Subject: Lockable swinghandle for outdoor cabinets

We build sheet-metal cabinets for roadside telecom and small data sites. We need a key-operated swinghandle that folds flat against the door and gives a thief nothing to grip. We expect to take 20,000 a year.

Our doors are 2 to 6 mm thick and already punched. Seen from outside, there is a 27 mm hole for the shaft, with 8.5 mm holes 16.5 right and 16.5 up from its centre, and 16.5 left and 16.5 down. A 40.5 mm square opening with R5 corners is centred 105 mm below the shaft. Our cams are 4 mm thick with an 8 mm square hole, and their front face sits 18 mm behind the door's outside face. They turn 90 degrees, on left- and right-hand doors. Our keys suit 22 mm round-profile half cylinders, 42.5 mm long, with an M5 cross hole.

Shut, the handle may cover 185 x 60 mm of door and reach 40 mm in front of the door's outside face and 40 mm behind it. It should weigh under 1.4 kg with cylinder. It must stand a 400 N pull at the tip when locked and 25 N m when turned. No fixing may be reachable from outside.

Technicians wear gloves, so the unlocked handle should come out to the hand. Pushing it home must lock it without the key, and the key must come out while the door is open. Dirt and freezing rain must stay out of the keyway.

We need IP65, IK10 and RC2 to EN 1627, from -25 to +70 °C, for 40,000 openings. The price should stay below 30 euros, cylinder included.

We assume you have the usual hardware works: sheet metal, welding, machining, casting, plastics, heat treatment and finishing, with outside suppliers for forgings, extrusions, sintered parts, rubber, springs and fasteners.

The designer's answer:

## What the punched door leaves open

The door fixes the shaft, the lock opening 105 mm below it and the cam's position. I put the middle of the lever's tip 122.5 mm from the shaft. The lever is turned while lifted 35°, which shortens the arm to 122.5 x cos 35° = 100 mm, so 25 N m takes 25 / 0.1 = 250 N of hand force.

Two load cases size the parts: 400 N outward at the tip of the locked lever, and 25 N m through the shaft into a jammed cam or the end stops.

## Where the lock sits and what it hooks

| Choice | Taken | Alternative, and why it loses |
|---|---|---|
| Cylinder | in the lever, swinging out with it | fixed below a shorter lever: the lever could reach only about 90 mm from the shaft, and 25 N m would take 340 N at the same lift |
| Locking | sprung catch behind a ledge of the dish | cylinder bit as the hook: the key would be needed to lock |
| Dish and lever | zinc die casting | glass-filled polyamide: the ledge sees about 120 MPa, which leaves no margin; stainless pressings need hub, posts and ledge welded on, against the price |
| Water barrier | cap behind the lock opening | a seal round the moving lever: a long lip, rubbed at all 40,000 openings |
| Shaft | quenched and tempered steel | brass: the 8 mm square sees about 410 MPa |

## The path of a 400 N pull

The catch bears on the ledge about 65.5 mm from the hinge, so it carries 400 x 122.5 / 65.5 = about 750 N. Its nose is 13 mm wide and reaches 3 mm behind the ledge. The ledge is 2.9 mm thick and bends over about 2.9 mm: 750 x 2.9 / (13 x 2.9² / 6) = about 120 MPa.

The catch passes the load to a 2 mm plate on two M4 screws, 22.2 mm apart. With the load spread over the catch's width, the plate's 9 mm strip sees about 500 MPa in bending. The nose bears about 2 mm beyond the plate's edge, which adds some twist. The plate is therefore hardened C45; mild steel would bend.

The key's bit draws the catch down about 4.9 mm, which clears the 3 mm hold by nearly 2 mm. Let go, the catch springs back and no longer holds the key. A 27° ramp on the nose lets the lever snap shut.

## Out to the hand, then a quarter turn

A torsion spring on the hinge pin is meant to throw the lever out. Wound 82° with the lever shut, it gives about 0.39 N m; lifted, about 0.22, against an estimated 0.20 from the lever's weight. The lever lifts 35°, until a bevel under its head lands on the shaft's flange. Its tip then stands 122.5 x sin 35° = 70 mm further out, which suits a glove.

The 5 mm pin carries the turning torque between the lever's cheeks and the shaft's fork. With the lever lifted, the hand's 250 N puts 250 x 0.1225 = 30.6 N m on it. Each cheek then loads it with about 1,160 N, 5.6 mm from the middle of the fork's ear: about 530 MPa, hence a hardened pin.

The weakest section in torsion is the cam square, 7.95 mm before plating: 25,000 / (0.208 x 7.95³) = 239 MPa in shear, or 414 MPa equivalent.

A stop washer with two 45° lugs meets two 45° stops on the dish's hub, which leaves 90°. Turned over, it serves the other hand of door.

## Water, wire and hammer

The lever needs a gap round it, so the lock pocket gets wet. A cap with a foam seal, and O-rings under its screw heads, shuts it off from the cabinet. The cap's floor is level with the bottom of the door opening, so water runs back out. The shaft's O-ring is squeezed from 1.5 to 1.2 mm. Another foam seal surrounds all openings on the outside of the door.

A spring catch can be pushed back by a wire. The lever therefore carries a closed skirt through the dish's window, with about 0.7 mm of gap when centred. A wall at least 2.3 mm thick separates the finger notch at the dish's foot from the window.

The 17.8 mm key opening is smaller than the 22 mm cylinder, so the cylinder can't be drawn out forwards. A braced lug holds its M5 screw against a blow.

A sliding cover bends a rubber lip round the keyway by 0.6 mm. It travels 29 mm, and a ball plunger keeps it up while the key is used.

A hard blow in frost could crack a cover of ASA; the lever would stay locked, but the keyway would be exposed. The cover is therefore a UV-stabilised, siloxane-modified polycarbonate, which stays tough at -25 °C. IK10's hammer has a head of 50 mm radius, which sinks only 8.9² / (2 x 50) = 0.8 mm into the key opening before the lever's zinc carries it. Bent to that radius, the 1.9 mm wall stretches by 1.9 / (2 x 50) = about 2%; this plastic yields at about 5%. The lip gets a silicone grease, which harms neither polycarbonate nor EPDM.

## One set of screws for 2 to 6 mm doors

Four posts of the dish bear on the door, so the screws clamp a solid stack. The threaded ends reach 1.8 mm into the door's holes, short of the thinnest door. The M5 x 12 clamp screws engage 10.3 mm on a 2 mm door and 6.3 mm on a 6 mm one; the M5 x 30 cap screws, 9.6 and 5.6 mm.

## Pieces at 20,000 a year

| Piece | Material and process | What that asks of the shape |
|---|---|---|
| Dish, lever | zinc, die cast, reamed, tapped, powder coated | draft, cored backs; three slides for the dish's recesses, two for the lever's grooves |
| Catch, rear cap | zinc, die cast; catch nickel plated, cap powder coated | draft, no undercuts |
| Cover | siloxane-modified polycarbonate, UV-stabilised, injection moulded | even wall, short lugs, two slides |
| Shaft | 42CrMo4, turned, milled, zinc plated | journal and grooves in one chucking |
| Stop washer, catch plate | C45, blanked, hardened, zinc plated | flat, rounded corners |
| Clamp plate, cam washer | DC01, blanked; powder or zinc | flat, ample webs |
| Lift spring, catch spring | stainless wire, coiled | lift spring clear of its sleeve when wound |
| Cover seal | EPDM, compression moulded | parts under the flange and inside the lip |
| Dish seal, cap seal, scratch guard | adhesive foam or rubber, die cut | flat outlines |

Bought: cylinder, ball plunger, hinge pin, spring sleeve, O-rings, shim, circlip, screws and M8 lock nut.

## Building from the lever outward

1. Fit plunger, cover seal, cylinder and its screw to the lever, put silicone grease on the seal's lip, then snap on the cover.
2. Put spring and sleeve in the lever's head, push the shaft's fork over them and press in the hinge pin. This comes before the dish, whose pocket covers the pin's ends. Add the O-ring.
3. Stick the scratch guard in the dish, grease the journal and push the shaft through. Add stop washer, shim and circlip.
4. From behind, fit the greased catch, its spring and its plate, then the dish seal.
5. Add clamp plate, cap, cam washer and nut. The customer removes these to mount the handle and fit a cam.

## Check against the brief

| Target | Verdict |
|---|---|
| 185 x 60 mm on the door | met: 166.6 x 54, including the lever's overhang at the foot |
| 40 mm in front and behind | met: 34.5 each |
| Under 1.4 kg | met: 1.14 kg |
| Doors of 2 to 6 mm, punching, cam, cylinder | met: 26.4 mm hub in the 27 mm hole, 8 mm spigots in 8.5, posts 40 mm across in 40.5; at least 5.6 mm of thread; 7.95 mm cam square, 18 mm back; 22.3 mm cylinder seat |
| 90°, both hands | met; the washer is turned over |
| 400 N at the locked tip | to be tested; the catch plate is the most stressed, at about 500 MPa in bending plus the twist from the nose's overhang |
| 25 N m | not shown: the zinc stops have the least margin, at about 200 MPa bearing where zinc yields at 200 to 250, so stops and stop washer must meet over more than the present 2.5 mm of height and get a load test |
| No fixing reachable from outside | met while locked: all screws sit behind dish or lever, and the pocket covers the hinge pin; once the key has let the lever out, the cylinder's and catch plate's screws are exposed |
| Nothing for a thief to grip | missed: the finger notch, 20.5 mm wide, lets a finger or a bar under the locked tip; it must be closed right up to the lever's back |
| Comes out to the hand; locks without key; key free when open | the last two met by layout, through ramp and sprung catch; the first not shown: the spring's small surplus over the lever's weight, 0.22 to 0.20 N m, must also cover friction and tolerance, so it needs a stronger spring and is to be tested |
| Keyway kept clean, IP65, IK10, RC2, temperature, 40,000 openings | to be tested, with IK10's blow on the cover at -25 °C |
| Below 30 euros | not costed, so quotes are needed before release; cast zinc, die-cut seals and one washer for both hands serve it |

I accept these trade-offs, except the first, which stays open:

- The catch has no deadlock and relies on the skirt against wires. If one gets past in the RC2 test, a deadlock must be added.
- Shutting takes an estimated 20 N at the tip once the grease has gone.
- Nothing returns the shaft; the hand turns it, and the cam's grip on the frame holds it.
- The rear screws are not captive.

design.py (build123d, millimetres) builds the pieces and their assembly, and ends with product, the parts list, where each made piece names the folder of its shop programs. Its other words: bodies: what moves as one, the first standing still; joins: how the copies of a body hold; joints: a tree, each at 0 in the pose drawn; after: joints that move first; holds_by: the pair that keeps a setting, or hand, or load; stops: copies that meet at the end of a range; followers: pushed along until they touch; springs: their two ends; order: each copy with the way it comes from, and how far; show: about six seconds of the product at work; stands: false if it is held, hung or bolted down; mounted: what a wall, door or bench holds; part_of: the larger machine; yearly: how many are made in a year; spec: the ratings, loads, sizes and flows of such a product; turn: leaves its place by turning; tools: tool points with their payload. Part 1 of 2:

FILE: design.py
"""Short burglar-resistant swinghandle for a cabinet door, shut and as delivered: without door, cam or key."""

import functools
import math

from build123d import *

# Pieces are drawn as on the door: X across, Y up from the dish's foot, Z out of the door's face.

DRAFT, CORE_DRAFT = 1, 2  # degrees, outside and inside
SHAFT_Y = 137.5
CAP_Y = SHAFT_Y - 105  # the door's openings for shaft and lock are 105 apart
LOCK_Y = 35  # the cylinder's axis
TIP_Y = 15  # centre of the lever's round tip
GAP = 1.8  # between dish and rear parts as delivered; they clamp doors of 2 to 6, which squeeze dish seal and cap seal by a third

# Dish
DISH_L, DISH_W, SKIRT, HEAD_R, FOOT_R = 165, 54, 6.5, 5, 10
RIM_Z, RIM_Y, RIM_BOW = 25.9, 30, 1400  # the front is an arc: its height, where it is highest, its radius
# Outlines from skirt to rim: share of the height, width, top, its corner radius, bottom, its corner radius
DISH_ROWS = [(0, DISH_W, DISH_L, HEAD_R, -0.5, FOOT_R), (0.5, 50.5, 163.5, 15, -2.5, 13.5), (1, 43.5, 159.5, 21.5, -7.5, 21.5)]
RECESS_DEPTHS, RECESS_SLOPE = (0.6, 1.1, 1.1), 30  # depth at each of the three outlines
FLANK_X, FLANK_RECESS = 20, [(146, -1), (146, 6), (136, 19), (80, 22.3), (26.5, 22.7), (23, 14), (22, 6), (22, -1)]  # Y, Z
BROW_Y, BROW_RECESS = 159, [(9.5, -1), (9.5, 6), (7, 14.3), (0, 13.5)]  # X, Z
POCKET_W, FLOOR_Z, POCKET_DRAFT, RIM_EDGE = 34.6, 15.5, 1.5, 0.6
WELL_D, WELL_Z = 38, 5  # round end of the pocket, where the lever's head turns
NOTCH_W, NOTCH_Y, NOTCH_Z = 20.5, 8.5, 10  # for a finger under the lever's tip; a wall shuts it off from the lock
LEDGE_Y, LEDGE_Z = 70.5, 12.6  # the catch hooks behind it
WINDOW_W, WINDOW_Y, WINDOW_R, FUNNEL = 32.4, 11.5, 2.5, 10  # opening in the floor for the lock; its sloping sides lead the lever in
BAY_W, BAYS = 45, [(11, 75, 11), (78, 93.5, 3), (96, 111, 3)]  # cored from the back: from, to, corner radius
FOOT_BAY_Y, FOOT_BAY_R, FOOT_WALL = 4.5, 15, 2.5
HEAD_BAY_Y, HEAD_BAY_Z, HEAD_WALLS, WELL_WALL, WELL_BACK = 113.5, 12, (3.5, 2.9, 2.9), 1.5, 1
CORNER_CORE, CORNER_CORE_D, CORNER_CORE_Z = 21.3, 2, 7.5  # a pin thins the corner behind the upper post
HUB_D, HUB_Z, BORE_D, LEAD_IN = 26, -10.5, 14, 1.5
STOP_ANGLE, STOP_H, TURN, END_PLAY = 45, 2.5, 90, 0.3  # the hub is masked; the coat in the well takes 0.08 of the end play
POST_D, POST_TIE, TAP_DEPTH, DRILL_DEPTH = 10, 7, 12, 13.5  # M5, ISO 261, tightened to 2 N m
HEAD_PITCH, HEAD_POST_D, SPIGOT_D = 16.5, 11, 8  # these posts bear on the door, whose holes are 8.5 for their spigots and 27 for the hub
CAP_PITCH = 15  # these posts stand in two corners of the door's square cut-out
CAP_FOOT_D, CAP_FOOT_PITCH = 12.4, 15.6  # and their feet bear on the door round those corners
HEAD_POSTS = [(s * HEAD_PITCH, SHAFT_Y + s * HEAD_PITCH) for s in (1, -1)]
CAP_POSTS = [(s * CAP_PITCH, CAP_Y - s * CAP_PITCH) for s in (1, -1)]
CAP_FEET = [(s * CAP_FOOT_PITCH, CAP_Y - s * CAP_FOOT_PITCH) for s in (1, -1)]
SEAL_OPENING, CAP_CUTOUT = 2 * HEAD_PITCH + HEAD_POST_D, 2 * CAP_PITCH + POST_D + 0.5
SEAL_T, SEAL_SEAT, SEAL_EDGE = 3, 2, 1.6
GUARD_W, GUARD_L, GUARD_T, GUARD_Y = 33, 10, 1, 80

# Lever
LEVER_W, LEVER_Z, LEVER_BACK, LEVER_WALL, LEVER_EDGE = 33, 30.5, 17, 3, 2
CROWN, BEND_Y, BEND_R = 100, 80, 340  # the face is crowned across, and falls away toward the head
GROOVE_Z, GROOVE_H, GROOVE_X = 26.7, 1.6, 15.5
FINGER_SLOPE = [(-2, 20), (12, LEVER_BACK)]  # Y, Z under the tip
PIN_D, PIN_L, PIN_Z, LIFT = 5, 32, 16.5, 35
CHEEK_Z, CHEEK_Y, CHEEK_RAMP, CHEEK_R = 9.5, SHAFT_Y - 9, 7, 5
STOP_BEVEL = [(0, 0.25), (4, 0), (18, 0)]  # of the lifted lever: run along the shaft's flange, and height over it
OVERTRAVEL = math.degrees((LEVER_BACK - FLOOR_Z - GUARD_T) / (SHAFT_Y - GUARD_Y + GUARD_L / 2))  # pushed in to the guard, so that the catch snaps
TANG_ROOM_Y, TANG_ROOM_L, TANG_ROOF, CHANNEL_W, CHANNEL_PITCH, WEB = SHAFT_Y - 7, 17.5, 2.4, 8.5, 12.5, 2.5
KEY_HOLE_D, SEAT_D, TIE_Y, TIE_L = 17.8, 27.4, 22, 21
SKIRT_GAP, SKIRT_T, SKIRT_Z = 0.8, 1.8, 10  # the lock's case reaches through the dish's window
GUIDE_Z, GUIDE_L = LEDGE_Z + 0.2, 9  # the face that the catch slides on, and its two posts
GUIDE_Y = LEDGE_Y - SKIRT_GAP - GUIDE_L / 2
PLATE_W, PLATE_Z, PLATE_T, PLATE_SCREW_X, PLATE_TAP, PLATE_DRILL = 31, 6.8, 2, 11.1, 9.5, 16  # M4
PLUNGER_D, PLUNGER_L, PLUNGER_Y, PLUNGER_Z = 4, 9, 53.2, LEVER_Z - 0.05
BALL_D, BALL_OUT, BALL_SET = 2.5, 0.8, 0.05

# Half cylinder, 22 mm round profile
LOCK_D, LOCK_L, LOCK_Z, RIB_W, RIB_REACH, RIB_L = 22, 42.5, 26.4, 10, 17.5, 22
PLUG_D, BIT_W, BIT_R, BIT_L, BIT_Z, KEY_TURN = 14, 6, 15, 9, LOCK_Z - 32.5, 90
LOCK_PLAY = 0.3  # in its seat; the coat takes 0.16 of it
FIXING_Y, LUG_X, LUG_T, LUG_W, LUG_CHAMFER = LOCK_Y - 13.5, 10.4, 5, 13, 3  # its M5 cross hole, and the lever's lug for that screw
BRACE_X, BRACE_Y, BRACE_Z, BRACE_W, BRACE_L = -11.5, LOCK_Y - 3.5, 1, 5.4, 12  # braces that lug against a blow on the cylinder

# Catch; its guides and its ramp are greased
CATCH_W, CATCH_L, CATCH_LEG, FINGER_L, CATCH_GRIP, CATCH_STROKE, CATCH_PLAY = 13, 26, 15, 5, 3, 5, 0.2
CATCH_SPARE = 0.5  # forced so far past the key's stroke, it lands on the cylinder
CATCH_BACK, CATCH_T, NOSE_Y = PLATE_Z, LEDGE_Z - PLATE_Z, LEDGE_Y + CATCH_GRIP
CATCH_FOOT = LOCK_Y - BIT_W / 2 + CATCH_STROKE - FINGER_L
REBATE_X, REBATE_Z = WINDOW_W / 2 - SKIRT_GAP - SKIRT_T - 0.3, SKIRT_Z - 0.4  # in its leg, which runs along the lever's skirt
GUSSET_L, GUSSET_H = 10, 4  # from the finger's middle up the leg
RAMP_ANGLE, NOSE_LAND, NOSE_EDGE = 27, 0.8, 0.3
CATCH_RAMP = [(NOSE_Y - (CATCH_T - NOSE_LAND) * math.tan(math.radians(RAMP_ANGLE)), CATCH_BACK), (NOSE_Y, LEDGE_Z - NOSE_LAND)]
SPRING_D, SPRING_WIRE, SPRING_L, SPRING_Y, SPRING_Z = 4.4, 0.5, 16, 50.3, (GUIDE_Z + PLATE_Z) / 2

# Lift spring: wound round a sleeve on the hinge pin, one leg on the shaft's flange and one under the lever's face
LIFT_WIRE, LIFT_COIL_D, LIFT_PITCH, LIFT_LEG, LIFT_PRELOAD = 1.5, 9.5, 1.6, 15, 82
LEG_DOWN, LEG_UP = 12, 10  # degrees by which the legs spread
LIFT_WRAP = 5.5 * 360 - LEG_DOWN - LEG_UP
LIFT_COIL_L = LIFT_PITCH * LIFT_WRAP / 360
SLEEVE_D, SLEEVE_L, LEG_SLOT_W = 7, 10, 4.4

# Cover seal: a greased lip on a sleeve, whose flange is trapped between lever and cylinder
LIP_D, LIP_T, LIP_Z, LIP_KNEE_Z = 13.6, 0.9, 31.5, 30
LIP_FLANGE_D, LIP_FLANGE_T, LIP_FLANGE_SEAT = 20.4, 1, 0.85

# Cover
COVER_Y, COVER_L, COVER_W, COVER_BACK, COVER_WALL, COVER_PLAY, COVER_TRAVEL = 24, 31.5, 36.5, 26.4, 1.9, 0.35, 29
COVER_Z, LEG_CHAMFER = LEVER_Z + COVER_PLAY + COVER_WALL, 1
RIDGE_Z, RIDGE_W, RIDGE_L, RIDGE_LAND = 34.5, 32, 2.7, 1
THUMB_D, THUMB_DEPTH, ARROW = 13.5, 0.8, [(-4, -4), (4, -4), (0, 5.5)]
SEAL_HOLE, SEAL_HOLE_D = (-13.5, 34), 2
CLIP_L, CLIP_W, CLIP_H, CLIP_X = 6, 1.1, 1, GROOVE_X + 0.3  # the four lugs that run in the grooves
FLAT_Z, FLAT_W, RAMP_L, RAMP_Z = LIP_Z - 0.6, KEY_HOLE_D + 1, 3, LIP_Z + 0.6  # the flat that bends the seal's lip, and its lead-in

# Shaft: the cam seat is the usual 8 mm square, the thread M8, ISO 261
# Its bar is 42CrMo4, bought quenched and tempered: a brass square would not carry the rated 25 N m
FLANGE_D, FLANGE_Z, TANG_W, TANG_T, TANG_Z, TANG_CHAMFER, PIN_FIT = 24, 8.5, 20, 11, 21.3, 3, 0.01
FORK_W = SLEEVE_L + 0.5  # slot in the tang for the lift spring
JOURNAL_D, ORING_Z, ORING_GROOVE_D, ORING_GROOVE_W = BORE_D - 0.08, -3, 11.6, 2  # runs in grease
DRIVE_AF, DRIVE_PLAY, STOP_WASHER_D = 11, 0.1, 19.5  # the play lets the pocket, not the stop, centre the shut lever
NECK_D, CLIP_GROOVE_D, CLIP_GROOVE_W, CLIP_T, THRUST_D, THRUST_T = 11 - 0.05, 10.5, 1.1, 1, 17, 1  # DIN 471 and DIN 988 for 11
DRIVE_Z = HUB_Z - END_PLAY - STOP_H
CLIP_Z = DRIVE_Z - THRUST_T
CAM_AF, CAM_Z = 8 - 0.05, -18  # for a cam 4 thick, which the nut clamps
THREAD_D, END_Z, END_CHAMFER = 8, -34.5, 0.9
WASHER_D, WASHER_T, WASHER_Z = 21, 2, -21

# Rear parts
CLAMP_W, CLAMP_T, CLAMP_R = 51, 1.5, 4.5
CAP_W, CAP_L, CAP_R, CAP_BOX_Y, CAP_Z = 46, 48, 3.5, 31, -22
CAP_FLANGE_W, CAP_FLANGE_L, CAP_FLANGE_T, PAD_L, PAD_Z = 52, 52.5, 2.3, 36, -8
CAP_WALL, CAP_SEAL_T, CAP_SEAL_SEAT, CAP_SEAL_W = 2.2, 2, 1.35, 50
CAP_FLOOR_Y = CAP_Y - CAP_CUTOUT / 2  # level with the edge of the door's cut-out, so that water runs back out
CAP_ROOM = (CAP_W - 2 * CAP_WALL, CAP_BOX_Y + CAP_L / 2 - CAP_WALL - CAP_FLOOR_Y)
M5_CLEAR, M5_SINK = 5.5, 11.2  # clearance hole, and countersink for ISO 10642
CORD = 1.5  # of all O-rings
THROAT_D, THROAT_Z = 8.1, CAP_Z + 3.65  # under each countersink: the screw's head squeezes an O-ring into this corner

UP = (Align.CENTER, Align.CENTER, Align.MIN)
DOWN = (Align.CENTER, Align.CENTER, Align.MAX)
FROM_FOOT = (Align.CENTER, Align.MIN)
FROM_TOP = (Align.CENTER, Align.MAX)


def level(z, x=0, y=0):
    return Plane(origin=(x, y, z))


def across(y):
    """A section plane at height y, with X across and Z up in the sketch; its normal points down the door."""
    return Plane.XZ.offset(-y)


def cone(d, z0, z1, x=0, y=0, draft=CORE_DRAFT):
    """A drafted boss or core pin, d across at z0, that widens toward z1."""
    height = abs(z1 - z0)
    return Solid.make_cone(d / 2, d / 2 + height * math.tan(math.radians(draft)), height, Plane((x, y, z0), z_dir=(0, 0, z1 - z0)))


def tapped_hole(d, pitch, tap, drill):
    """A blind thread that enters along +Z from the origin."""
    core = (d - pitch) / 2
    with BuildPart() as hole:
        with BuildSketch(Plane.XZ):
            Polygon((0, 0), (d / 2, 0), (d / 2, tap), (core, tap), (core, drill), (0, drill + 0.6 * core), align=None)
        revolve(axis=Axis.Z)
    return hole.part


# ---------------------------------------------------------------- dish


def dish_section(share, width, top, top_r, bottom, bottom_r, inset, z=SKIRT):
    """One outline of the dish, arched by its share of the rim's bow."""
    with BuildSketch(level(z)) as outline:
        with Locations((0, bottom + inset)):
            Rectangle(width - 2 * inset, top - bottom - 2 * inset, align=FROM_FOOT)
        fillet(outline.vertices().group_by(Axis.Y)[-1], top_r - inset)
        fillet(outline.vertices().group_by(Axis.Y)[0], bottom_r - inset)
    if not share:
        return outline.sketch.face()
    radius = RIM_BOW / share
    axis = Plane((-DISH_W, RIM_Y, SKIRT + share * (RIM_Z - SKIRT) - radius), x_dir=(0, 0, -1), z_dir=(1, 0, 0))
    arched = Solid.extrude(outline.sketch.face(), (0, 0, RIM_Z)) & Solid.make_cylinder(radius, 2 * DISH_W, axis)
    return arched.faces().sort_by(Axis.Z)[-1]


@functools.cache
def dish_form(insets=(0, 0, 0)):
    """The dish's outer form; with insets, the floor of its recesses or the inside of its wall."""
    back = dish_section(*DISH_ROWS[0], insets[0], z=0)
    drafted = (insets[0] + SKIRT * math.tan(math.radians(DRAFT)), *insets[1:])
    sections = [dish_section(*row, inset) for row, inset in zip(DISH_ROWS, drafted)]
    skirt = Shell.make_loft([back.outer_wire(), sections[0].outer_wire()])
    flanks = Shell.make_loft([section.outer_wire() for section in sections])
    return Solid(Shell([back, *skirt.faces(), *flanks.faces(), sections[-1]])).fix()


def dish_recesses():
    """The two recesses in the flanks and the one in the brow."""
    with BuildPart() as flank:
        with BuildSketch(Plane.YZ.offset(FLANK_X)) as outline:
            with BuildLine():
                Polyline(FLANK_RECESS[6:] + FLANK_RECESS[:3])
                ThreePointArc(FLANK_RECESS[2:5])
                ThreePointArc(FLANK_RECESS[4:7])
            make_face()
            fillet(outline.vertices().sort_by(Axis.Y)[-2:], 1)
        extrude(amount=20, dir=(1, 0, 0), taper=-RECESS_SLOPE)
    with BuildPart() as brow:
        with BuildSketch(across(BROW_Y)) as outline:
            left = [(-x, z) for x, z in BROW_RECESS[2::-1]]
            with BuildLine():
                Polyline(left + BROW_RECESS[:3])
                ThreePointArc(*BROW_RECESS[2:], left[0])
            make_face()
            fillet(outline.vertices().group_by(Axis.Y)[-1], 0.5)
        extrude(amount=-20, taper=-RECESS_SLOPE)
    return [cutter - dish_form(RECESS_DEPTHS) for cutter in (flank.part, flank.part.mirror(Plane.YZ), brow.part)]


def dish_well():
    well = cone(WELL_D, WELL_Z, RIM_Z, y=SHAFT_Y, draft=POCKET_DRAFT)
    return well.fillet(1, well.edges().sort_by(Axis.Z)[:1])


def lock_window(inset=0):
    """The outline of the floor's window, which passes round the cap's two posts."""
    radius, (x, y) = CAP_FOOT_D / 2 + 0.4 + inset, CAP_FEET[0]
    with BuildSketch() as window:
        with Locations((0, WINDOW_Y + inset)):
            Rectangle(WINDOW_W - 2 * inset, LEDGE_Y - WINDOW_Y - 2 * inset, align=FROM_FOOT)
        with Locations(*CAP_FEET):
            Circle(radius, mode=Mode.SUBTRACT)
        with Locations((x, y)):
            Rectangle(2 * radius, y, align=FROM_TOP, mode=Mode.SUBTRACT)
        fillet(window.vertices().filter_by(lambda v: abs(v.Y - y) > 0.1), max(WINDOW_R - inset, 1))
    return window.sketch


@functools.cache
def dish_front():
    """The dish as the front half of its die forms it."""
    with BuildPart() as dish:
        add(dish_form())
        with BuildPart(mode=Mode.SUBTRACT) as pocket:
            with BuildSketch(level(FLOOR_Z)):
                SlotCenterPoint((0, (TIP_Y + SHAFT_Y) / 2), (0, TIP_Y), POCKET_W)
            extrude(amount=RIM_Z, taper=-POCKET_DRAFT)
            fillet(pocket.edges().group_by(Axis.Z)[0], 0.5)
        add(dish_well(), mode=Mode.SUBTRACT)
        fillet(dish.faces().sort_by(Axis.Z)[-1].inner_wires().edges(), RIM_EDGE)
        split(bisect_by=Plane((0, 0, 0), z_dir=(0, 1, -math.tan(math.radians(DRAFT)))))  # flat foot
        with BuildSketch(level(NOTCH_Z)):
            RectangleRounded(NOTCH_W, 2 * NOTCH_Y, 1)
        extrude(amount=RIM_Z, taper=-POCKET_DRAFT, mode=Mode.SUBTRACT)
        with BuildSketch(level(LEDGE_Z)):
            add(lock_window())
        extrude(amount=FLOOR_Z - LEDGE_Z, taper=-FUNNEL, mode=Mode.SUBTRACT)
        add(cone(BORE_D - 1, WELL_Z - LEAD_IN, WELL_Z, y=SHAFT_Y, draft=35), mode=Mode.SUBTRACT)  # lead-in for the O-ring
    return dish.part


def dish_seal_outline(edge):
    with BuildSketch() as outline:
        with Locations((0, edge)):
            Rectangle(DISH_W - 2 * edge, DISH_L - 2 * edge, align=FROM_FOOT)
        fillet(outline.vertices().group_by(Axis.Y)[-1], HEAD_R - edge)
        fillet(outline.vertices().group_by(Axis.Y)[0], FOOT_R - edge)
    return outline.sketch


def dish_hollows():
    """What is cored out of the dish's back."""
    with BuildPart() as hollows:
        extrude(dish_seal_outline(SEAL_EDGE), amount=SEAL_SEAT, taper=5)
        with BuildSketch(level(SEAL_SEAT)):
            for low, high, corner in BAYS:
                with Locations((0, low)):
                    RectangleRounded(BAY_W, high - low, corner, align=FROM_FOOT)
        extrude(amount=LEDGE_Z - SEAL_SEAT, taper=CORE_DRAFT)
        fillet(hollows.edges().group_by(Axis.Z)[-1], 0.8)
        with BuildSketch(level(LEDGE_Z)):
            add(lock_window())
        extrude(amount=SEAL_SEAT - LEDGE_Z, taper=-DRAFT)
        with BuildPart():  # along the foot, it passes under the notch
            with BuildSketch(level(SEAL_SEAT)):
                add(dish_seal_outline(FOOT_BAY_Y))
                with Locations((0, NOTCH_Y)):
                    RectangleRounded(BAY_W + 2 * FOOT_WALL, DISH_L, FOOT_BAY_R, align=FROM_FOOT, mode=Mode.SUBTRACT)
                offset(amount=-1.2)
                offset(amount=1.2)  # rounds its ends
            extrude(amount=LEDGE_Z - SEAL_SEAT, taper=CORE_DRAFT)
            with BuildSketch(level(NOTCH_Z - FOOT_WALL, y=NOTCH_Y)):
                Rectangle(NOTCH_W + 2 * FOOT_WALL, 2 * NOTCH_Y)
            extrude(amount=LEDGE_Z, taper=-CORE_DRAFT, mode=Mode.SUBTRACT)
        with BuildPart():  # round the well, it follows the outer form and leaves the posts tied to the walls
            with BuildSketch(level(SEAL_SEAT)):
                with Locations((0, HEAD_BAY_Y)):
                    RectangleRounded(BAY_W, SHAFT_Y + BAY_W / 2 - HEAD_BAY_Y, 3, align=FROM_FOOT)
                with Locations((HEAD_PITCH - POST_TIE / 2, SHAFT_Y + HEAD_PITCH - POST_TIE / 2)):
                    Rectangle(BAY_W, BAY_W, align=Align.MIN, mode=Mode.SUBTRACT)
                with Locations(HEAD_POSTS[1]):
                    Rectangle(BAY_W, POST_TIE, align=(Align.MAX, Align.CENTER), mode=Mode.SUBTRACT)
            extrude(amount=HEAD_BAY_Z - SEAL_SEAT, taper=CORE_DRAFT)
            add(dish_form(HEAD_WALLS), mode=Mode.INTERSECT)
            add(cone(WELL_D + 2 * WELL_WALL, SEAL_SEAT, HEAD_BAY_Z, y=SHAFT_Y), mode=Mode.SUBTRACT)
        add(cone(CORNER_CORE_D, CORNER_CORE_Z, SEAL_SEAT, CORNER_CORE, SHAFT_Y + CORNER_CORE))
    return hollows.part


def dish_bosses():
    """Bearing hub with its foot and its two stops, and four screw posts."""
    with BuildPart() as bosses:
        add(cone(HUB_D, HUB_Z, SEAL_SEAT, y=SHAFT_Y, draft=DRAFT))
        add(cone(WELL_D + WELL_WALL, WELL_BACK, SEAL_SEAT, y=SHAFT_Y))
        with BuildSketch(level(HUB_Z, y=SHAFT_Y)):
            add(lug_ring(STOP_WASHER_D + 1, HUB_D - 0.4, STOP_ANGLE))
        extrude(amount=-STOP_H - END_PLAY, taper=DRAFT)
        for x, y in HEAD_POSTS:
            add(cone(SPIGOT_D, -GAP, 0, x, y, DRAFT))
            add(cone(HEAD_POST_D, 0, HEAD_BAY_Z, x, y, DRAFT))
        for post, foot in zip(CAP_POSTS, CAP_FEET):
            add(cone(POST_D, -GAP, 0, *post, DRAFT))
            add(cone(CAP_FOOT_D, 0, LEDGE_Z, *foot, DRAFT))
        with BuildSketch(level(SEAL_SEAT)):  # ties from those feet to the walls
            with Locations(*[(math.copysign(BAY_W / 2 - 2.5, x), y) for x, y in CAP_FEET]):
                Rectangle(POST_TIE, POST_TIE)
            with Locations(CAP_FEET[0]):
                Rectangle(CAP_FOOT_D / 2 - 0.5, CAP_FOOT_D / 2 + 1, align=(Align.MAX, Align.MAX))
        extrude(amount=LEDGE_Z - SEAL_SEAT, taper=-DRAFT)
    return bosses.part


def lug_ring(inner, outer, angle):
    """Two opposite sectors of a ring, each so many degrees wide, about the Y axis."""
    with BuildSketch() as lugs:
        with PolarLocations(0, 2):
            Polygon((0, 0), Vector(0, outer).rotate(Axis.Z, -angle / 2), Vector(0, outer).rotate(Axis.Z, angle / 2), align=None)
        Circle(outer / 2, mode=Mode.INTERSECT)
        Circle(inner / 2, mode=Mode.SUBTRACT)
    return lugs.sketch

def make_dish():
    with BuildPart() as dish:
        add(dish_front())
        add(dish_recesses(), mode=Mode.SUBTRACT)
        add(dish_hollows(), mode=Mode.SUBTRACT)
        add(dish_bosses())
        add(dish_well(), mode=Mode.SUBTRACT)
        with Locations((0, SHAFT_Y, WELL_Z)):
            Hole(BORE_D / 2, WELL_Z - HUB_Z)
        with Locations(*[(x, y, -GAP) for x, y in HEAD_POSTS + CAP_POSTS]):
            add(tapped_hole(5, 0.8, TAP_DEPTH, DRILL_DEPTH), mode=Mode.SUBTRACT)
    return dish.part


def make_dish_seal():
    with BuildPart() as seal:
        with BuildSketch():
            add(dish_seal_outline(SEAL_EDGE + 0.3))
            with Locations((0, SHAFT_Y), (0, CAP_Y)):
                RectangleRounded(SEAL_OPENING, SEAL_OPENING, POST_D / 2, mode=Mode.SUBTRACT)
        extrude(amount=SEAL_T)
    return seal.part


def make_scratch_guard():
    with BuildPart() as guard:
        with BuildSketch():
            RectangleRounded(GUARD_W, GUARD_L, 1.5)
        extrude(amount=GUARD_T)
    return guard.part


# ---------------------------------------------------------------- lever


def crowned(top, width, back):
    """A section with the lever's crown."""
    radius = CROWN + top - LEVER_Z
    edge = top - radius + math.sqrt(radius**2 - width**2 / 4)
    with BuildSketch() as section:
        with BuildLine():
            ThreePointArc((width / 2, edge), (0, top), (-width / 2, edge))
            Polyline((-width / 2, edge), (-width / 2, back), (width / 2, back), (width / 2, edge))
        make_face()
    return section.sketch


def under_face(depth):
    """All that lies so far or further behind the lever's face."""
    section = (across(BEND_Y) * crowned(LEVER_Z - depth, LEVER_W + 4, 0)).face()
    bend = Axis((0, BEND_Y, LEVER_Z - BEND_R), (-1, 0, 0))
    return Solid.extrude(section, (0, -BEND_Y - 5, 0)) + Solid.revolve(section, 15, bend)


def face_edges(part):
    """The edges between a crowned face and the sides."""
    sides = part.faces().filter_by(lambda f: abs(f.normal_at().Z) < 0.1).edges()
    return [edge for edge in part.faces().filter_by(lambda f: f.normal_at().Z > 0.9).edges() if edge in sides]


@functools.cache
def lever_form():
    """The lever's face and sides, before its back is shaped."""
    with BuildPart() as form:
        with BuildSketch(level(LEVER_BACK)):
            SlotCenterPoint((0, (TIP_Y + SHAFT_Y) / 2), (0, TIP_Y), LEVER_W + 0.3)
        extrude(amount=LEVER_Z, both=True, taper=DRAFT)
        add(under_face(0), mode=Mode.INTERSECT)
        fillet(face_edges(form.part), LEVER_EDGE)
    return form.part


def behind_lever(reach=20):
    """All behind the lever's back: the finger slope at its tip, the cheeks, and the bevel that stops the lift."""
    pin = Vector(SHAFT_Y, PIN_Z)
    heel, sole, toe = (pin + Vector(run, FLANGE_Z - PIN_Z + relief).rotate(Axis.Z, LIFT) for run, relief in STOP_BEVEL)
    back = [(-reach, FINGER_SLOPE[0][1]), *FINGER_SLOPE, (CHEEK_Y, LEVER_BACK), (CHEEK_Y + CHEEK_RAMP, heel.Y), heel, sole, toe, (DISH_L + reach, toe.Y)]
    with BuildPart() as behind:
        with BuildSketch(Plane.YZ) as outline:
            Polygon(*back[::-1], (-reach, -reach - 10), (DISH_L + reach, -reach - 10), align=None)
            fillet(outline.vertices().sort_by_distance((CHEEK_Y, LEVER_BACK))[0], CHEEK_R)
        extrude(amount=LEVER_W / 2 + reach, both=True)
    return behind.part


def lever_room(outline, wall, corner):
    """A hollow in the lever's back, which leaves that wall under its face."""
    with BuildPart() as room:
        extrude(outline, amount=LEVER_Z, taper=1.2)
        add(under_face(wall), mode=Mode.INTERSECT)
        fillet(face_edges(room.part), corner)
    return room.part


def lever_rooms():
    """Two channels beside a rib, room round the lock, room for the shaft's head, and a slot for the lift spring's leg."""
    inside = LEVER_W - 2 * LEVER_WALL + 1
    with BuildSketch(level(CHEEK_Z)) as channels:
        with Locations((0, LEDGE_Y)), GridLocations(CHANNEL_PITCH, 0, 2, 1):
            RectangleRounded(CHANNEL_W, TANG_ROOM_Y - WEB - LEDGE_Y, 1.5, align=FROM_FOOT)
        with Locations((0, TIP_Y)):
            Circle(inside / 2)
            Rectangle(inside, LEDGE_Y - LEVER_WALL - TIP_Y, align=FROM_FOOT)
    with BuildSketch(level(CHEEK_Z, y=TANG_ROOM_Y)) as head:
        RectangleRounded(TANG_W + 0.9, TANG_ROOM_L, 1.5, align=FROM_FOOT)
    with BuildSketch(level(CHEEK_Z, LIFT_COIL_L / 2 + 0.3, TANG_ROOM_Y - WEB / 2)) as slot:
        RectangleRounded(LEG_SLOT_W, 3 * WEB, 1)
    return [lever_room(channels.sketch, LEVER_WALL, 0.8), lever_room(head.sketch, TANG_ROOF, 0.4), lever_room(slot.sketch, TANG_ROOF + 0.3, 0.4)]


def lever_grooves(reach=3):
    with BuildPart() as grooves:
        with Locations((GROOVE_X, COVER_Y, GROOVE_Z)):
            Box(reach, COVER_L + COVER_TRAVEL, GROOVE_H, align=(Align.MIN, Align.MIN, Align.CENTER))
        mirror(about=Plane.YZ)
        with Locations((SEAL_HOLE[0] - 1, SEAL_HOLE[1], GROOVE_Z)):
            Box(2 * SEAL_HOLE_D + 0.6, 2 * SEAL_HOLE_D, GROOVE_H)  # the barb of a push-in tamper seal catches here
    return grooves.part


def lever_openings():
    """Key opening, and the hole for a tamper seal."""
    return [cone(KEY_HOLE_D, LOCK_Z + LIP_FLANGE_SEAT, LEVER_Z + 1, y=LOCK_Y), cone(SEAL_HOLE_D, GROOVE_Z + GROOVE_H / 2, LEVER_Z, *SEAL_HOLE)]


def lock_case(root):
    """A closed skirt round cylinder and catch, which leaves a wire no way in; with the cylinder's seat and the catch's guides."""
    shoulder, way = GUIDE_Y - GUIDE_L / 2, CATCH_W + 0.5
    with BuildPart() as case:
        with BuildSketch(level(PLATE_Z)):
            add(lock_window(SKIRT_GAP))
        extrude(amount=root - PLATE_Z, taper=-DRAFT)
        with BuildPart(mode=Mode.SUBTRACT):
            with BuildSketch(level(PLATE_Z)):
                add(lock_window(SKIRT_GAP + SKIRT_T))
                Rectangle(LEVER_W, WINDOW_Y + SKIRT_GAP + 2 * SKIRT_T, align=FROM_FOOT, mode=Mode.SUBTRACT)  # twice as thick behind the notch
                with Locations((PLATE_SCREW_X, shoulder), (-PLATE_SCREW_X, shoulder)):
                    Rectangle(2 * PLATE_SCREW_X - way, GUIDE_L, align=FROM_FOOT, mode=Mode.SUBTRACT)  # posts that guide the catch
            extrude(amount=root - PLATE_Z, taper=DRAFT)
            add(cone(SEAT_D, GUIDE_Z, root, y=LOCK_Y, draft=DRAFT), mode=Mode.SUBTRACT)
            add(cone(2 * PLUNGER_D, GUIDE_Z, root, y=PLUNGER_Y, draft=DRAFT), mode=Mode.SUBTRACT)
            with BuildSketch(level(GUIDE_Z, y=TIE_Y)):
                Rectangle(LEVER_W, TIE_L, align=FROM_FOOT)  # ties the seat to the skirt
                Rectangle(WEB, LEDGE_Y - TIE_Y, align=FROM_FOOT)  # keeps the spring in line
            extrude(amount=root - GUIDE_Z, taper=-DRAFT, mode=Mode.SUBTRACT)
        with BuildSketch(level(PLATE_Z)):
            Rectangle(LEVER_W, shoulder, align=FROM_FOOT)  # the posts stand beyond the skirt
        extrude(amount=SKIRT_Z - PLATE_Z, taper=DRAFT, mode=Mode.SUBTRACT)
        with BuildSketch(level(PLATE_Z, y=shoulder)):  # the way of the catch's nose
            Rectangle(way, 2 * LEVER_W)
        extrude(amount=GUIDE_Z - PLATE_Z, taper=DRAFT, mode=Mode.SUBTRACT)
    return case.part


@functools.cache
def lever_casting():
    root, lug_end = LEVER_Z - LEVER_WALL + 0.3, BIT_Z - LUG_W / 2
    with BuildPart() as lever:
        add(lever_form())
        add(behind_lever(), mode=Mode.SUBTRACT)
        add(lever_rooms(), mode=Mode.SUBTRACT)
        add(lock_case(root))
        # seat of the catch's spring, lug for the cylinder's screw and its brace
        with BuildSketch(level(PLATE_Z, y=SPRING_Y)):
            Rectangle(SPRING_D, LEVER_WALL, align=FROM_TOP)
        extrude(amount=root - PLATE_Z, taper=-DRAFT)
        with BuildPart():
            with BuildSketch(level(lug_end, LUG_T / 2 - LUG_X, FIXING_Y)):
                RectangleRounded(LUG_T, LUG_W, 1)
            extrude(amount=root - lug_end, taper=-DRAFT)
            split(bisect_by=Plane((0, FIXING_Y - LUG_W / 2, lug_end + LUG_CHAMFER), z_dir=(0, 1, 1)))  # swings clear of the window
        with BuildSketch(level(BRACE_Z, BRACE_X, BRACE_Y)):
            RectangleRounded(BRACE_W, BRACE_L, 1)
        extrude(amount=root - BRACE_Z, taper=-DRAFT)
        add(cone(LOCK_D + LOCK_PLAY, LOCK_Z, LOCK_Z - LOCK_L, y=LOCK_Y, draft=DRAFT), mode=Mode.SUBTRACT)
        add(cone(LIP_FLANGE_D + 0.3, LOCK_Z + LIP_FLANGE_SEAT, LOCK_Z, y=LOCK_Y), mode=Mode.SUBTRACT)
        add(cone(PLUNGER_D + 0.4, PLUNGER_Z - PLUNGER_L, GUIDE_Z, y=PLUNGER_Y), mode=Mode.SUBTRACT)
        add(lever_openings(), mode=Mode.SUBTRACT)
        add(lever_grooves(), mode=Mode.SUBTRACT)
    return lever.part


def make_lever():
    with BuildPart() as lever:
        add(lever_casting())
        with Locations(Plane((0, SHAFT_Y, PIN_Z), z_dir=(1, 0, 0))):
            Hole((PIN_D + 0.1) / 2, LEVER_W)
        with Locations((0, PLUNGER_Y, LEVER_Z)):
            Hole(PLUNGER_D / 2, PLUNGER_L + 1)  # M4
        with Locations((PLATE_SCREW_X, GUIDE_Y, PLATE_Z), (-PLATE_SCREW_X, GUIDE_Y, PLATE_Z)):
            add(tapped_hole(4, 0.7, PLATE_TAP, PLATE_DRILL), mode=Mode.SUBTRACT)
        with Locations(Plane((-LUG_X, FIXING_Y, BIT_Z), z_dir=(-1, 0, 0))):
            CounterSinkHole(M5_CLEAR / 2, M5_SINK / 2, LUG_X, 90)
    return lever.part


def make_cover_seal():
    sleeve = KEY_HOLE_D / 2 - 0.1 - LIP_T / 2
    knee, tip = Vector(sleeve, LIP_KNEE_Z), Vector(LIP_D / 2, LIP_Z - LIP_T / 2)
    with BuildPart() as seal:
        with BuildSketch(Plane.XZ):
            with Locations((sleeve - LIP_T / 2, LOCK_Z)):
                Rectangle(LIP_FLANGE_D / 2 - sleeve + LIP_T / 2, LIP_FLANGE_T, align=Align.MIN)
                Rectangle(LIP_T, LIP_KNEE_Z - LOCK_Z, align=Align.MIN)
            SlotCenterPoint((knee + tip) / 2, tip, LIP_T)
        revolve(axis=Axis.Z)
    return seal.part


def make_catch():
    """A slider with a ramped nose. The cylinder's bit pushes down the finger on its leg, which runs between cylinder and skirt."""
    shoulder, leg_in, bend = GUIDE_Y - GUIDE_L / 2, LOCK_D / 2 + CATCH_PLAY, LOCK_Y + CATCH_STROKE + CATCH_SPARE - CATCH_PLAY
    with BuildPart() as catch:
        with BuildSketch(level(CATCH_BACK)) as outline:
            with Locations((0, NOSE_Y)):
                Rectangle(CATCH_W, CATCH_L, align=FROM_TOP)
            with Locations((0, CATCH_FOOT)):
                Rectangle(CATCH_LEG, shoulder - CATCH_FOOT, align=Align.MIN)
                Rectangle(2 * leg_in, bend - CATCH_FOOT, align=FROM_FOOT, mode=Mode.SUBTRACT)
            with Locations((0, bend)):
                Circle(leg_in, mode=Mode.SUBTRACT)
                Rectangle(SPRING_D + 0.6, SPRING_Y + SPRING_L - bend, align=FROM_FOOT, mode=Mode.SUBTRACT)
            fillet(outline.vertices().filter_by(lambda v: v.Y < LEDGE_Y and abs(v.Y - bend) > 1), 0.3)
        extrude(amount=CATCH_T, dir=(0, 0, 1), taper=DRAFT)
        with BuildSketch(level(CATCH_BACK, (leg_in + CATCH_LEG) / 2, CATCH_FOOT)):
            RectangleRounded(CATCH_LEG - leg_in, FINGER_L, 0.5, align=FROM_FOOT)
        extrude(amount=BIT_Z - CATCH_BACK, taper=DRAFT)
        with BuildPart():
            with BuildSketch(level(CATCH_BACK, (leg_in + CATCH_LEG) / 2, CATCH_FOOT + FINGER_L / 2)):
                Rectangle(CATCH_LEG - leg_in, GUSSET_L, align=FROM_FOOT)
            extrude(amount=-GUSSET_H, taper=DRAFT)
            split(bisect_by=Plane((0, CATCH_FOOT + FINGER_L / 2, CATCH_BACK - GUSSET_H), z_dir=(0, -GUSSET_H, GUSSET_L)))
        with BuildSketch(level(REBATE_Z, REBATE_X)):
            Rectangle(CATCH_LEG, NOSE_Y, align=Align.MIN)
        extrude(amount=CATCH_T, taper=-DRAFT, mode=Mode.SUBTRACT)
        with BuildSketch(Plane.YZ):
            Polygon(CATCH_RAMP[0], (NOSE_Y, CATCH_BACK), CATCH_RAMP[1], align=None)
            Polygon((NOSE_Y, LEDGE_Z - NOSE_EDGE), (NOSE_Y, LEDGE_Z), (NOSE_Y - 1.5 * NOSE_EDGE, LEDGE_Z), align=None)
        extrude(amount=CATCH_W, both=True, mode=Mode.SUBTRACT)
    return catch.part


def make_lift_spring():
    """Wound about Z, with its first leg toward -Y; the lever winds it tighter as it shuts."""
    with BuildPart() as spring:
        with BuildLine():
            coil = Helix(LIFT_PITCH, LIFT_COIL_L, LIFT_COIL_D / 2, center=(0, 0, -LIFT_COIL_L / 2))
        with BuildSketch(Plane(coil @ 0, z_dir=coil % 0)):
            Circle(LIFT_WIRE / 2)
        sweep(is_frenet=True)
        for end in spring.faces().filter_by(GeomType.PLANE):
            extrude(end, amount=LIFT_LEG, dir=Vector(end.normal_at().X, end.normal_at().Y).normalized())
    return spring.part


def make_catch_spring():
    with BuildPart() as spring:
        Cylinder(SPRING_D / 2, SPRING_L, align=UP)
        Hole(SPRING_D / 2 - SPRING_WIRE)
    return spring.part


def make_catch_plate():
    """Keeps catch and spring in the lever, and takes the pull on the catch."""
    with BuildPart() as plate:
        with BuildSketch() as outline:
            Rectangle(PLATE_W, GUIDE_L)
            Rectangle(CATCH_W, GUIDE_Y - SPRING_Y, align=FROM_TOP)
            fillet(outline.vertices(), 1.5)
        extrude(amount=PLATE_T)
        with GridLocations(2 * PLATE_SCREW_X, 0, 2, 1):
            Hole(4.5 / 2)
    return plate.part


def make_cover():
    middle = COVER_Y + COVER_L / 2
    with BuildPart() as cover:
        with BuildSketch(across(COVER_Y)) as section:
            add(crowned(COVER_Z, COVER_W, COVER_BACK))
            fillet(section.vertices().group_by(Axis.Y)[-1], 2.2)
            chamfer(section.vertices().group_by(Axis.Y)[0], LEG_CHAMFER)
        extrude(amount=-COVER_L)
        fillet(cover.faces().sort_by(Axis.Y)[-1].edges().filter_by(lambda e: e.center().Z > COVER_BACK + 1), 0.5)
        # thumb ridge
        for y, top in ((COVER_Y, RIDGE_Z), (COVER_Y + RIDGE_LAND, RIDGE_Z), (COVER_Y + RIDGE_L, COVER_Z - 0.3)):
            with BuildSketch(across(y)):
                with BuildLine():
                    arc = ThreePointArc((-RIDGE_W / 2, COVER_Z - 1.4), (0, top), (RIDGE_W / 2, COVER_Z - 1.4))
                    Line(arc @ 1, arc @ 0)
                make_face()
        loft(ruled=True)
        # thumb hollow, in which the arrow stands
        with BuildPart(mode=Mode.SUBTRACT):
            radius = THUMB_D**2 / (8 * THUMB_DEPTH)
            with Locations((0, middle, COVER_Z - THUMB_DEPTH + radius)):
                Sphere(radius, rotation=(90, 0, 0))
            with BuildSketch(level(COVER_Z - 0.1, y=middle)) as arrow:
                Polygon(*ARROW, align=None)
                fillet(arrow.vertices(), 0.4)
            extrude(amount=-1, mode=Mode.SUBTRACT)
        with BuildSketch(across(COVER_Y)) as inside:
            add(crowned(LEVER_Z + COVER_PLAY, LEVER_W + 2 * COVER_PLAY, COVER_BACK - 1))
            fillet(inside.vertices().group_by(Axis.Y)[-1], 1.2)
        extrude(amount=-COVER_L, mode=Mode.SUBTRACT)
        with BuildSketch(Plane.YZ):  # flat for the seal, with a ramp over seal and ball
            end = LOCK_Y + FLAT_W / 2
            Polygon((COVER_Y, COVER_BACK), (end, COVER_BACK), (end, FLAT_Z), (COVER_Y + RAMP_L, FLAT_Z), (COVER_Y, RAMP_Z), align=None)
        extrude(amount=FLAT_W / 2, both=True, mode=Mode.SUBTRACT)
        with Locations((*SEAL_HOLE, COVER_Z)):
            Hole(SEAL_HOLE_D / 2)
        # lugs and the detent's dimple
        with Locations((0, middle, COVER_BACK)), GridLocations(2 * CLIP_X + CLIP_W, COVER_L - CLIP_L, 2, 2):
            Box(CLIP_W, CLIP_L, CLIP_H, align=UP)
        with Locations((0, PLUNGER_Y, PLUNGER_Z + BALL_OUT - BALL_SET - BALL_D / 2 + BALL_D / math.sqrt(3))):
            Cone(math.sqrt(3), 0, 1, align=DOWN, mode=Mode.SUBTRACT)
    return cover.part


# ---------------------------------------------------------------- shaft and rear parts


def shaft_profile():
    """Radius and Z of the turned shaft, from its threaded end to its head."""
    steps = [(THREAD_D, WASHER_Z), (NECK_D, CLIP_Z - CLIP_GROOVE_W), (CLIP_GROOVE_D, CLIP_Z), (NECK_D, DRIVE_Z)]
    steps += [(JOURNAL_D, ORING_Z - ORING_GROOVE_W / 2), (ORING_GROOVE_D, ORING_Z + ORING_GROOVE_W / 2), (JOURNAL_D, WELL_Z), (FLANGE_D, TANG_Z)]
    points, z0 = [(THREAD_D / 2 - END_CHAMFER, END_Z)], END_Z + END_CHAMFER
    for d, z1 in steps:
        points, z0 = points + [(d / 2, z0), (d / 2, z1)], z1
    return points


def make_shaft():
    with BuildPart() as shaft:
        with BuildSketch(Plane.XZ):
            Polygon((0, END_Z), *shaft_profile(), (0, TANG_Z), align=None)
        revolve(axis=Axis.Z)
        # squares for the cam and the stop washer, and the tang between the lever's cheeks
        for size, z0, z1 in (((CAM_AF, CAM_AF), WASHER_Z, CAM_Z), ((DRIVE_AF, DRIVE_AF), DRIVE_Z, HUB_Z), ((TANG_W, TANG_T), FLANGE_Z, TANG_Z)):
            with BuildSketch(level(z0)):
                Circle(FLANGE_D)
                Rectangle(*size, mode=Mode.SUBTRACT)
            extrude(amount=z1 - z0, mode=Mode.SUBTRACT)
        chamfer(shaft.edges().filter_by(Axis.X).group_by(Axis.Z)[-1], TANG_CHAMFER)
        with Locations((0, 0, FLANGE_Z)):
            Box(FORK_W, TANG_T, TANG_Z, align=UP, mode=Mode.SUBTRACT)
        with Locations(Plane((0, 0, PIN_Z), z_dir=(1, 0, 0))):
            Hole((PIN_D - PIN_FIT) / 2, TANG_W)
    return shaft.part

def make_stop_washer():
    """Turned over, it gives the other hand."""
    with BuildPart() as washer:
        with BuildSketch() as outline:
            Circle(STOP_WASHER_D / 2)
            add(lug_ring(DRIVE_AF, HUB_D, 180 - TURN - STOP_ANGLE), rotation=(180 - TURN) / 2)
            fillet(outline.vertices(), 0.5)
            with BuildSketch(mode=Mode.SUBTRACT) as hole:
                Rectangle(DRIVE_AF + DRIVE_PLAY, DRIVE_AF + DRIVE_PLAY)
                chamfer(hole.vertices(), 1)
        extrude(amount=STOP_H)
    return washer.part


def make_cam_washer():
    with BuildPart() as washer:
        Cylinder(WASHER_D / 2, WASHER_T, align=UP)
        Hole(8.4 / 2)
    return washer.part


def make_clamp_plate():
    with BuildPart() as plate:
        with BuildSketch():
            RectangleRounded(CLAMP_W, CLAMP_W, CLAMP_R)
        extrude(amount=CLAMP_T)
        Hole((HUB_D + 1) / 2)
        with Locations(*[(x, y - SHAFT_Y) for x, y in HEAD_POSTS]):
            Hole(M5_CLEAR / 2)
    return plate.part


def make_rear_cap():
    with BuildPart() as cap:
        with BuildSketch(level(-GAP, y=CAP_BOX_Y)):
            RectangleRounded(CAP_FLANGE_W, CAP_FLANGE_L, CAP_R)
        extrude(amount=-CAP_FLANGE_T, taper=DRAFT)
        with BuildSketch(level(-GAP, y=CAP_BOX_Y)) as box:
            Rectangle(CAP_W, CAP_L)
            fillet(box.vertices().group_by(Axis.Y)[-1], CAP_R)
            fillet(box.vertices().group_by(Axis.Y)[0], 2)
        extrude(amount=CAP_Z + GAP, taper=0.8)
        fillet(cap.faces().sort_by(Axis.Z)[0].edges(), 0.8)
        fillet(cap.faces().filter_by(Plane.XY).sort_by(Axis.Z)[1].inner_wires().edges(), 0.6)
        with BuildSketch(level(-GAP, y=CAP_BOX_Y)):
            Rectangle(CAP_FLANGE_W, PAD_L)  # a pad on each side
        extrude(amount=PAD_Z + GAP, taper=DRAFT)
        fillet(cap.edges().filter_by(Axis.Y).filter_by_position(Axis.Z, PAD_Z - 0.1, PAD_Z + 0.1).sort_by(lambda e: abs(e.center().X))[-2:], 1.5)
        # recess under the floor, room for the lock, seat of the seal and screw holes
        with BuildSketch(level(PAD_Z, y=CAP_FLOOR_Y - CAP_WALL)):
            RectangleRounded(CAP_ROOM[0] - 1, 10, 1, align=FROM_TOP)
        extrude(amount=CAP_Z - PAD_Z, taper=-DRAFT, mode=Mode.SUBTRACT)
        with BuildPart(mode=Mode.SUBTRACT) as room:
            with BuildSketch(level(-GAP)) as outline:
                with Locations((0, CAP_FLOOR_Y)):
                    Rectangle(*CAP_ROOM, align=FROM_FOOT)
                for x, y in CAP_POSTS:  # a boss in each of two corners
                    with Locations((x + math.copysign(POST_D / 2, x), y - math.copysign(POST_D / 2, x))):
                        RectangleRounded(2 * POST_D - 0.5, 2 * POST_D - 0.5, 4.5, mode=Mode.SUBTRACT)
                fillet(outline.vertices().filter_by(lambda v: abs(v.X) > CAP_PITCH + 1 or abs(v.Y - CAP_Y) > CAP_PITCH + 1), 1.5)
            extrude(amount=CAP_Z + CAP_WALL + GAP, taper=1.5)
            fillet(room.edges().group_by(Axis.Z)[0], 0.5)
        with BuildSketch(level(-GAP)):
            with Locations((0, CAP_BOX_Y)):
                RectangleRounded(CAP_SEAL_W + 0.2, CAP_SEAL_W + 0.2, CAP_R - 1)
            with Locations(*CAP_POSTS):
                Circle(POST_D / 2 - 0.5, mode=Mode.SUBTRACT)
        extrude(amount=-CAP_SEAL_SEAT, mode=Mode.SUBTRACT)
        for x, y in CAP_POSTS:
            add(cone(M5_CLEAR, THROAT_Z, -GAP, x, y, DRAFT), mode=Mode.SUBTRACT)
            add(cone(THROAT_D, THROAT_Z, CAP_Z, x, y), mode=Mode.SUBTRACT)
            add(cone(M5_CLEAR, CAP_Z + (M5_SINK - M5_CLEAR) / 2, CAP_Z, x, y, 45), mode=Mode.SUBTRACT)
    return cap.part


def make_cap_seal():
    with BuildPart() as seal:
        with BuildSketch():
            RectangleRounded(CAP_SEAL_W, CAP_SEAL_W, CAP_R - 1)
            with Locations((0, CAP_FLOOR_Y - CAP_BOX_Y)):
                RectangleRounded(*CAP_ROOM, 2, align=FROM_FOOT, mode=Mode.SUBTRACT)
        extrude(amount=CAP_SEAL_T)
    return seal.part


# ---------------------------------------------------------------- bought parts


def make_cylinder_body():
    with BuildPart() as body:
        with Locations((0, 0, LOCK_Z - LOCK_L)):
            Cylinder(LOCK_D / 2, LOCK_L, align=UP)
            Box(RIB_W, RIB_REACH, RIB_L, align=(Align.CENTER, Align.MAX, Align.MIN))
        with Locations((0, -PLUG_D / 2 - 0.1, BIT_Z)):
            Box(LOCK_D, LOCK_D, BIT_L + 0.2, align=(Align.CENTER, Align.MIN, Align.CENTER), mode=Mode.SUBTRACT)
        Hole((PLUG_D + 0.1) / 2)
        with Locations(Plane((0, FIXING_Y - LOCK_Y, BIT_Z), z_dir=(1, 0, 0))):
            Hole(5 / 2, RIB_W)
    return body.part


def make_cylinder_plug():
    with BuildPart() as plug:
        with Locations((0, 0, LOCK_Z)):
            Cylinder(PLUG_D / 2, LOCK_L, align=DOWN)
            Box(2.4, 7.5, 25, align=DOWN, mode=Mode.SUBTRACT)  # keyway
        with BuildSketch(level(BIT_Z)):
            Rectangle(BIT_W, BIT_R, align=FROM_FOOT)
            Circle(BIT_R, mode=Mode.INTERSECT)
        extrude(amount=BIT_L / 2, both=True)
    return plug.part


def make_plunger_body():
    with BuildPart() as body:
        Cylinder(PLUNGER_D / 2, PLUNGER_L, align=DOWN)
        Hole(BALL_D / 2 + 0.05, 0.6 * PLUNGER_L)
        with Locations((0, 0, -PLUNGER_L)):
            Box(PLUNGER_D, 0.6, 1.4, mode=Mode.SUBTRACT)
    return body.part


def make_plunger_ball():
    with BuildPart() as ball:
        with Locations((0, 0, BALL_OUT - BALL_SET - BALL_D / 2)):
            Sphere(BALL_D / 2)
    return ball.part


def make_screw(d, length, head, key):
    """A socket screw; head lists radius and Z of its head, from the shank to the top."""
    with BuildPart() as screw:
        with BuildSketch(Plane.XZ):
            Polygon((0, -length), (d / 2 - 0.5, -length), (d / 2, 0.5 - length), *head, (0, head[-1][1]), align=None)
        revolve(axis=Axis.Z)
        with BuildSketch(level(head[-1][1])):
            RegularPolygon(key / 2, 6, major_radius=False)
        extrude(amount=-0.35 * d, mode=Mode.SUBTRACT)
    return screw.part


def make_button_screw(d, length, key):
    return make_screw(d, length, [(d / 2, 0), (0.95 * d, 0), (0.95 * d, 0.08 * d), (0.86 * d, 0.22 * d), (0.38 * d, 0.55 * d)], key)


def make_countersunk_screw(length):
    return make_screw(5, length, [(2.5, -3.1), (5.6, 0)], 3)


def make_lock_nut():
    with BuildPart() as nut:
        with BuildSketch():
            RegularPolygon(13 / 2, 6, major_radius=False)
        extrude(amount=9.2)
        with BuildSketch(Plane.XZ):
            Polygon((4, 0), (6.5, 0), (7.6, 0.8), (7.6, 6), (6.5, 6.8), (6.1, 6.8), (6.1, 8.3), (5.2, 9.2), (4, 9.2), align=None)
        revolve(axis=Axis.Z, mode=Mode.INTERSECT)
    return nut.part


def make_hinge_pin():
    with BuildPart() as pin:
        Cylinder(PIN_D / 2, PIN_L, align=UP)
        chamfer(pin.edges().filter_by(GeomType.CIRCLE), 0.5)
    return pin.part


def make_spring_sleeve():
    with BuildPart() as sleeve:
        Cylinder(SLEEVE_D / 2, SLEEVE_L)
        Hole((PIN_D + 0.1) / 2)
    return sleeve.part


def make_o_ring(bore):
    with BuildPart() as ring:
        Torus((bore + CORD) / 2, CORD / 2)
    return ring.part


def make_thrust_washer():
    with BuildPart() as washer:
        Cylinder(THRUST_D / 2, THRUST_T, align=UP)
        Hole((NECK_D + 0.15) / 2)
    return washer.part


def make_circlip():
    with BuildPart() as clip:
        with BuildSketch():
            with Locations((0, 0.4)):
                Circle(CLIP_GROOVE_D / 2 + 1.4)
            with Locations((0, -6)):
                RectangleRounded(8.4, 4.4, 1.5)
                Rectangle(2.4, 6, mode=Mode.SUBTRACT)
            Circle(CLIP_GROOVE_D / 2, mode=Mode.SUBTRACT)
            with Locations((-2.7, -6.5), (2.7, -6.5)):
                Circle(0.75, mode=Mode.SUBTRACT)
        extrude(amount=CLIP_T)
    return clip.part


# The door stands across the product's x axis, with its inside toward +x; the lever's tip is the lowest point
OVERHANG = LEVER_W / 2 + 0.1 - TIP_Y
DOOR = Plane((0, 0, OVERHANG), x_dir=(0, -1, 0), z_dir=(-1, 0, 0)).location
REVERSED = Rot(180, 0, 0)


def on_door(x=0, y=0, z=0):
    return DOOR * Pos(x, y, z)


def point(x, y, z):
    return list(on_door(x, y, z).position)


def leg_tip(side, spread):
    """Where a leg of the lift spring ends: -1 on the shaft, 1 in the lever."""
    tip = Vector(-LIFT_LEG, side * LIFT_COIL_D / 2).rotate(Axis.Z, -side * spread)
    return point(side * LIFT_COIL_L / 2, SHAFT_Y + tip.X, PIN_Z + tip.Y)
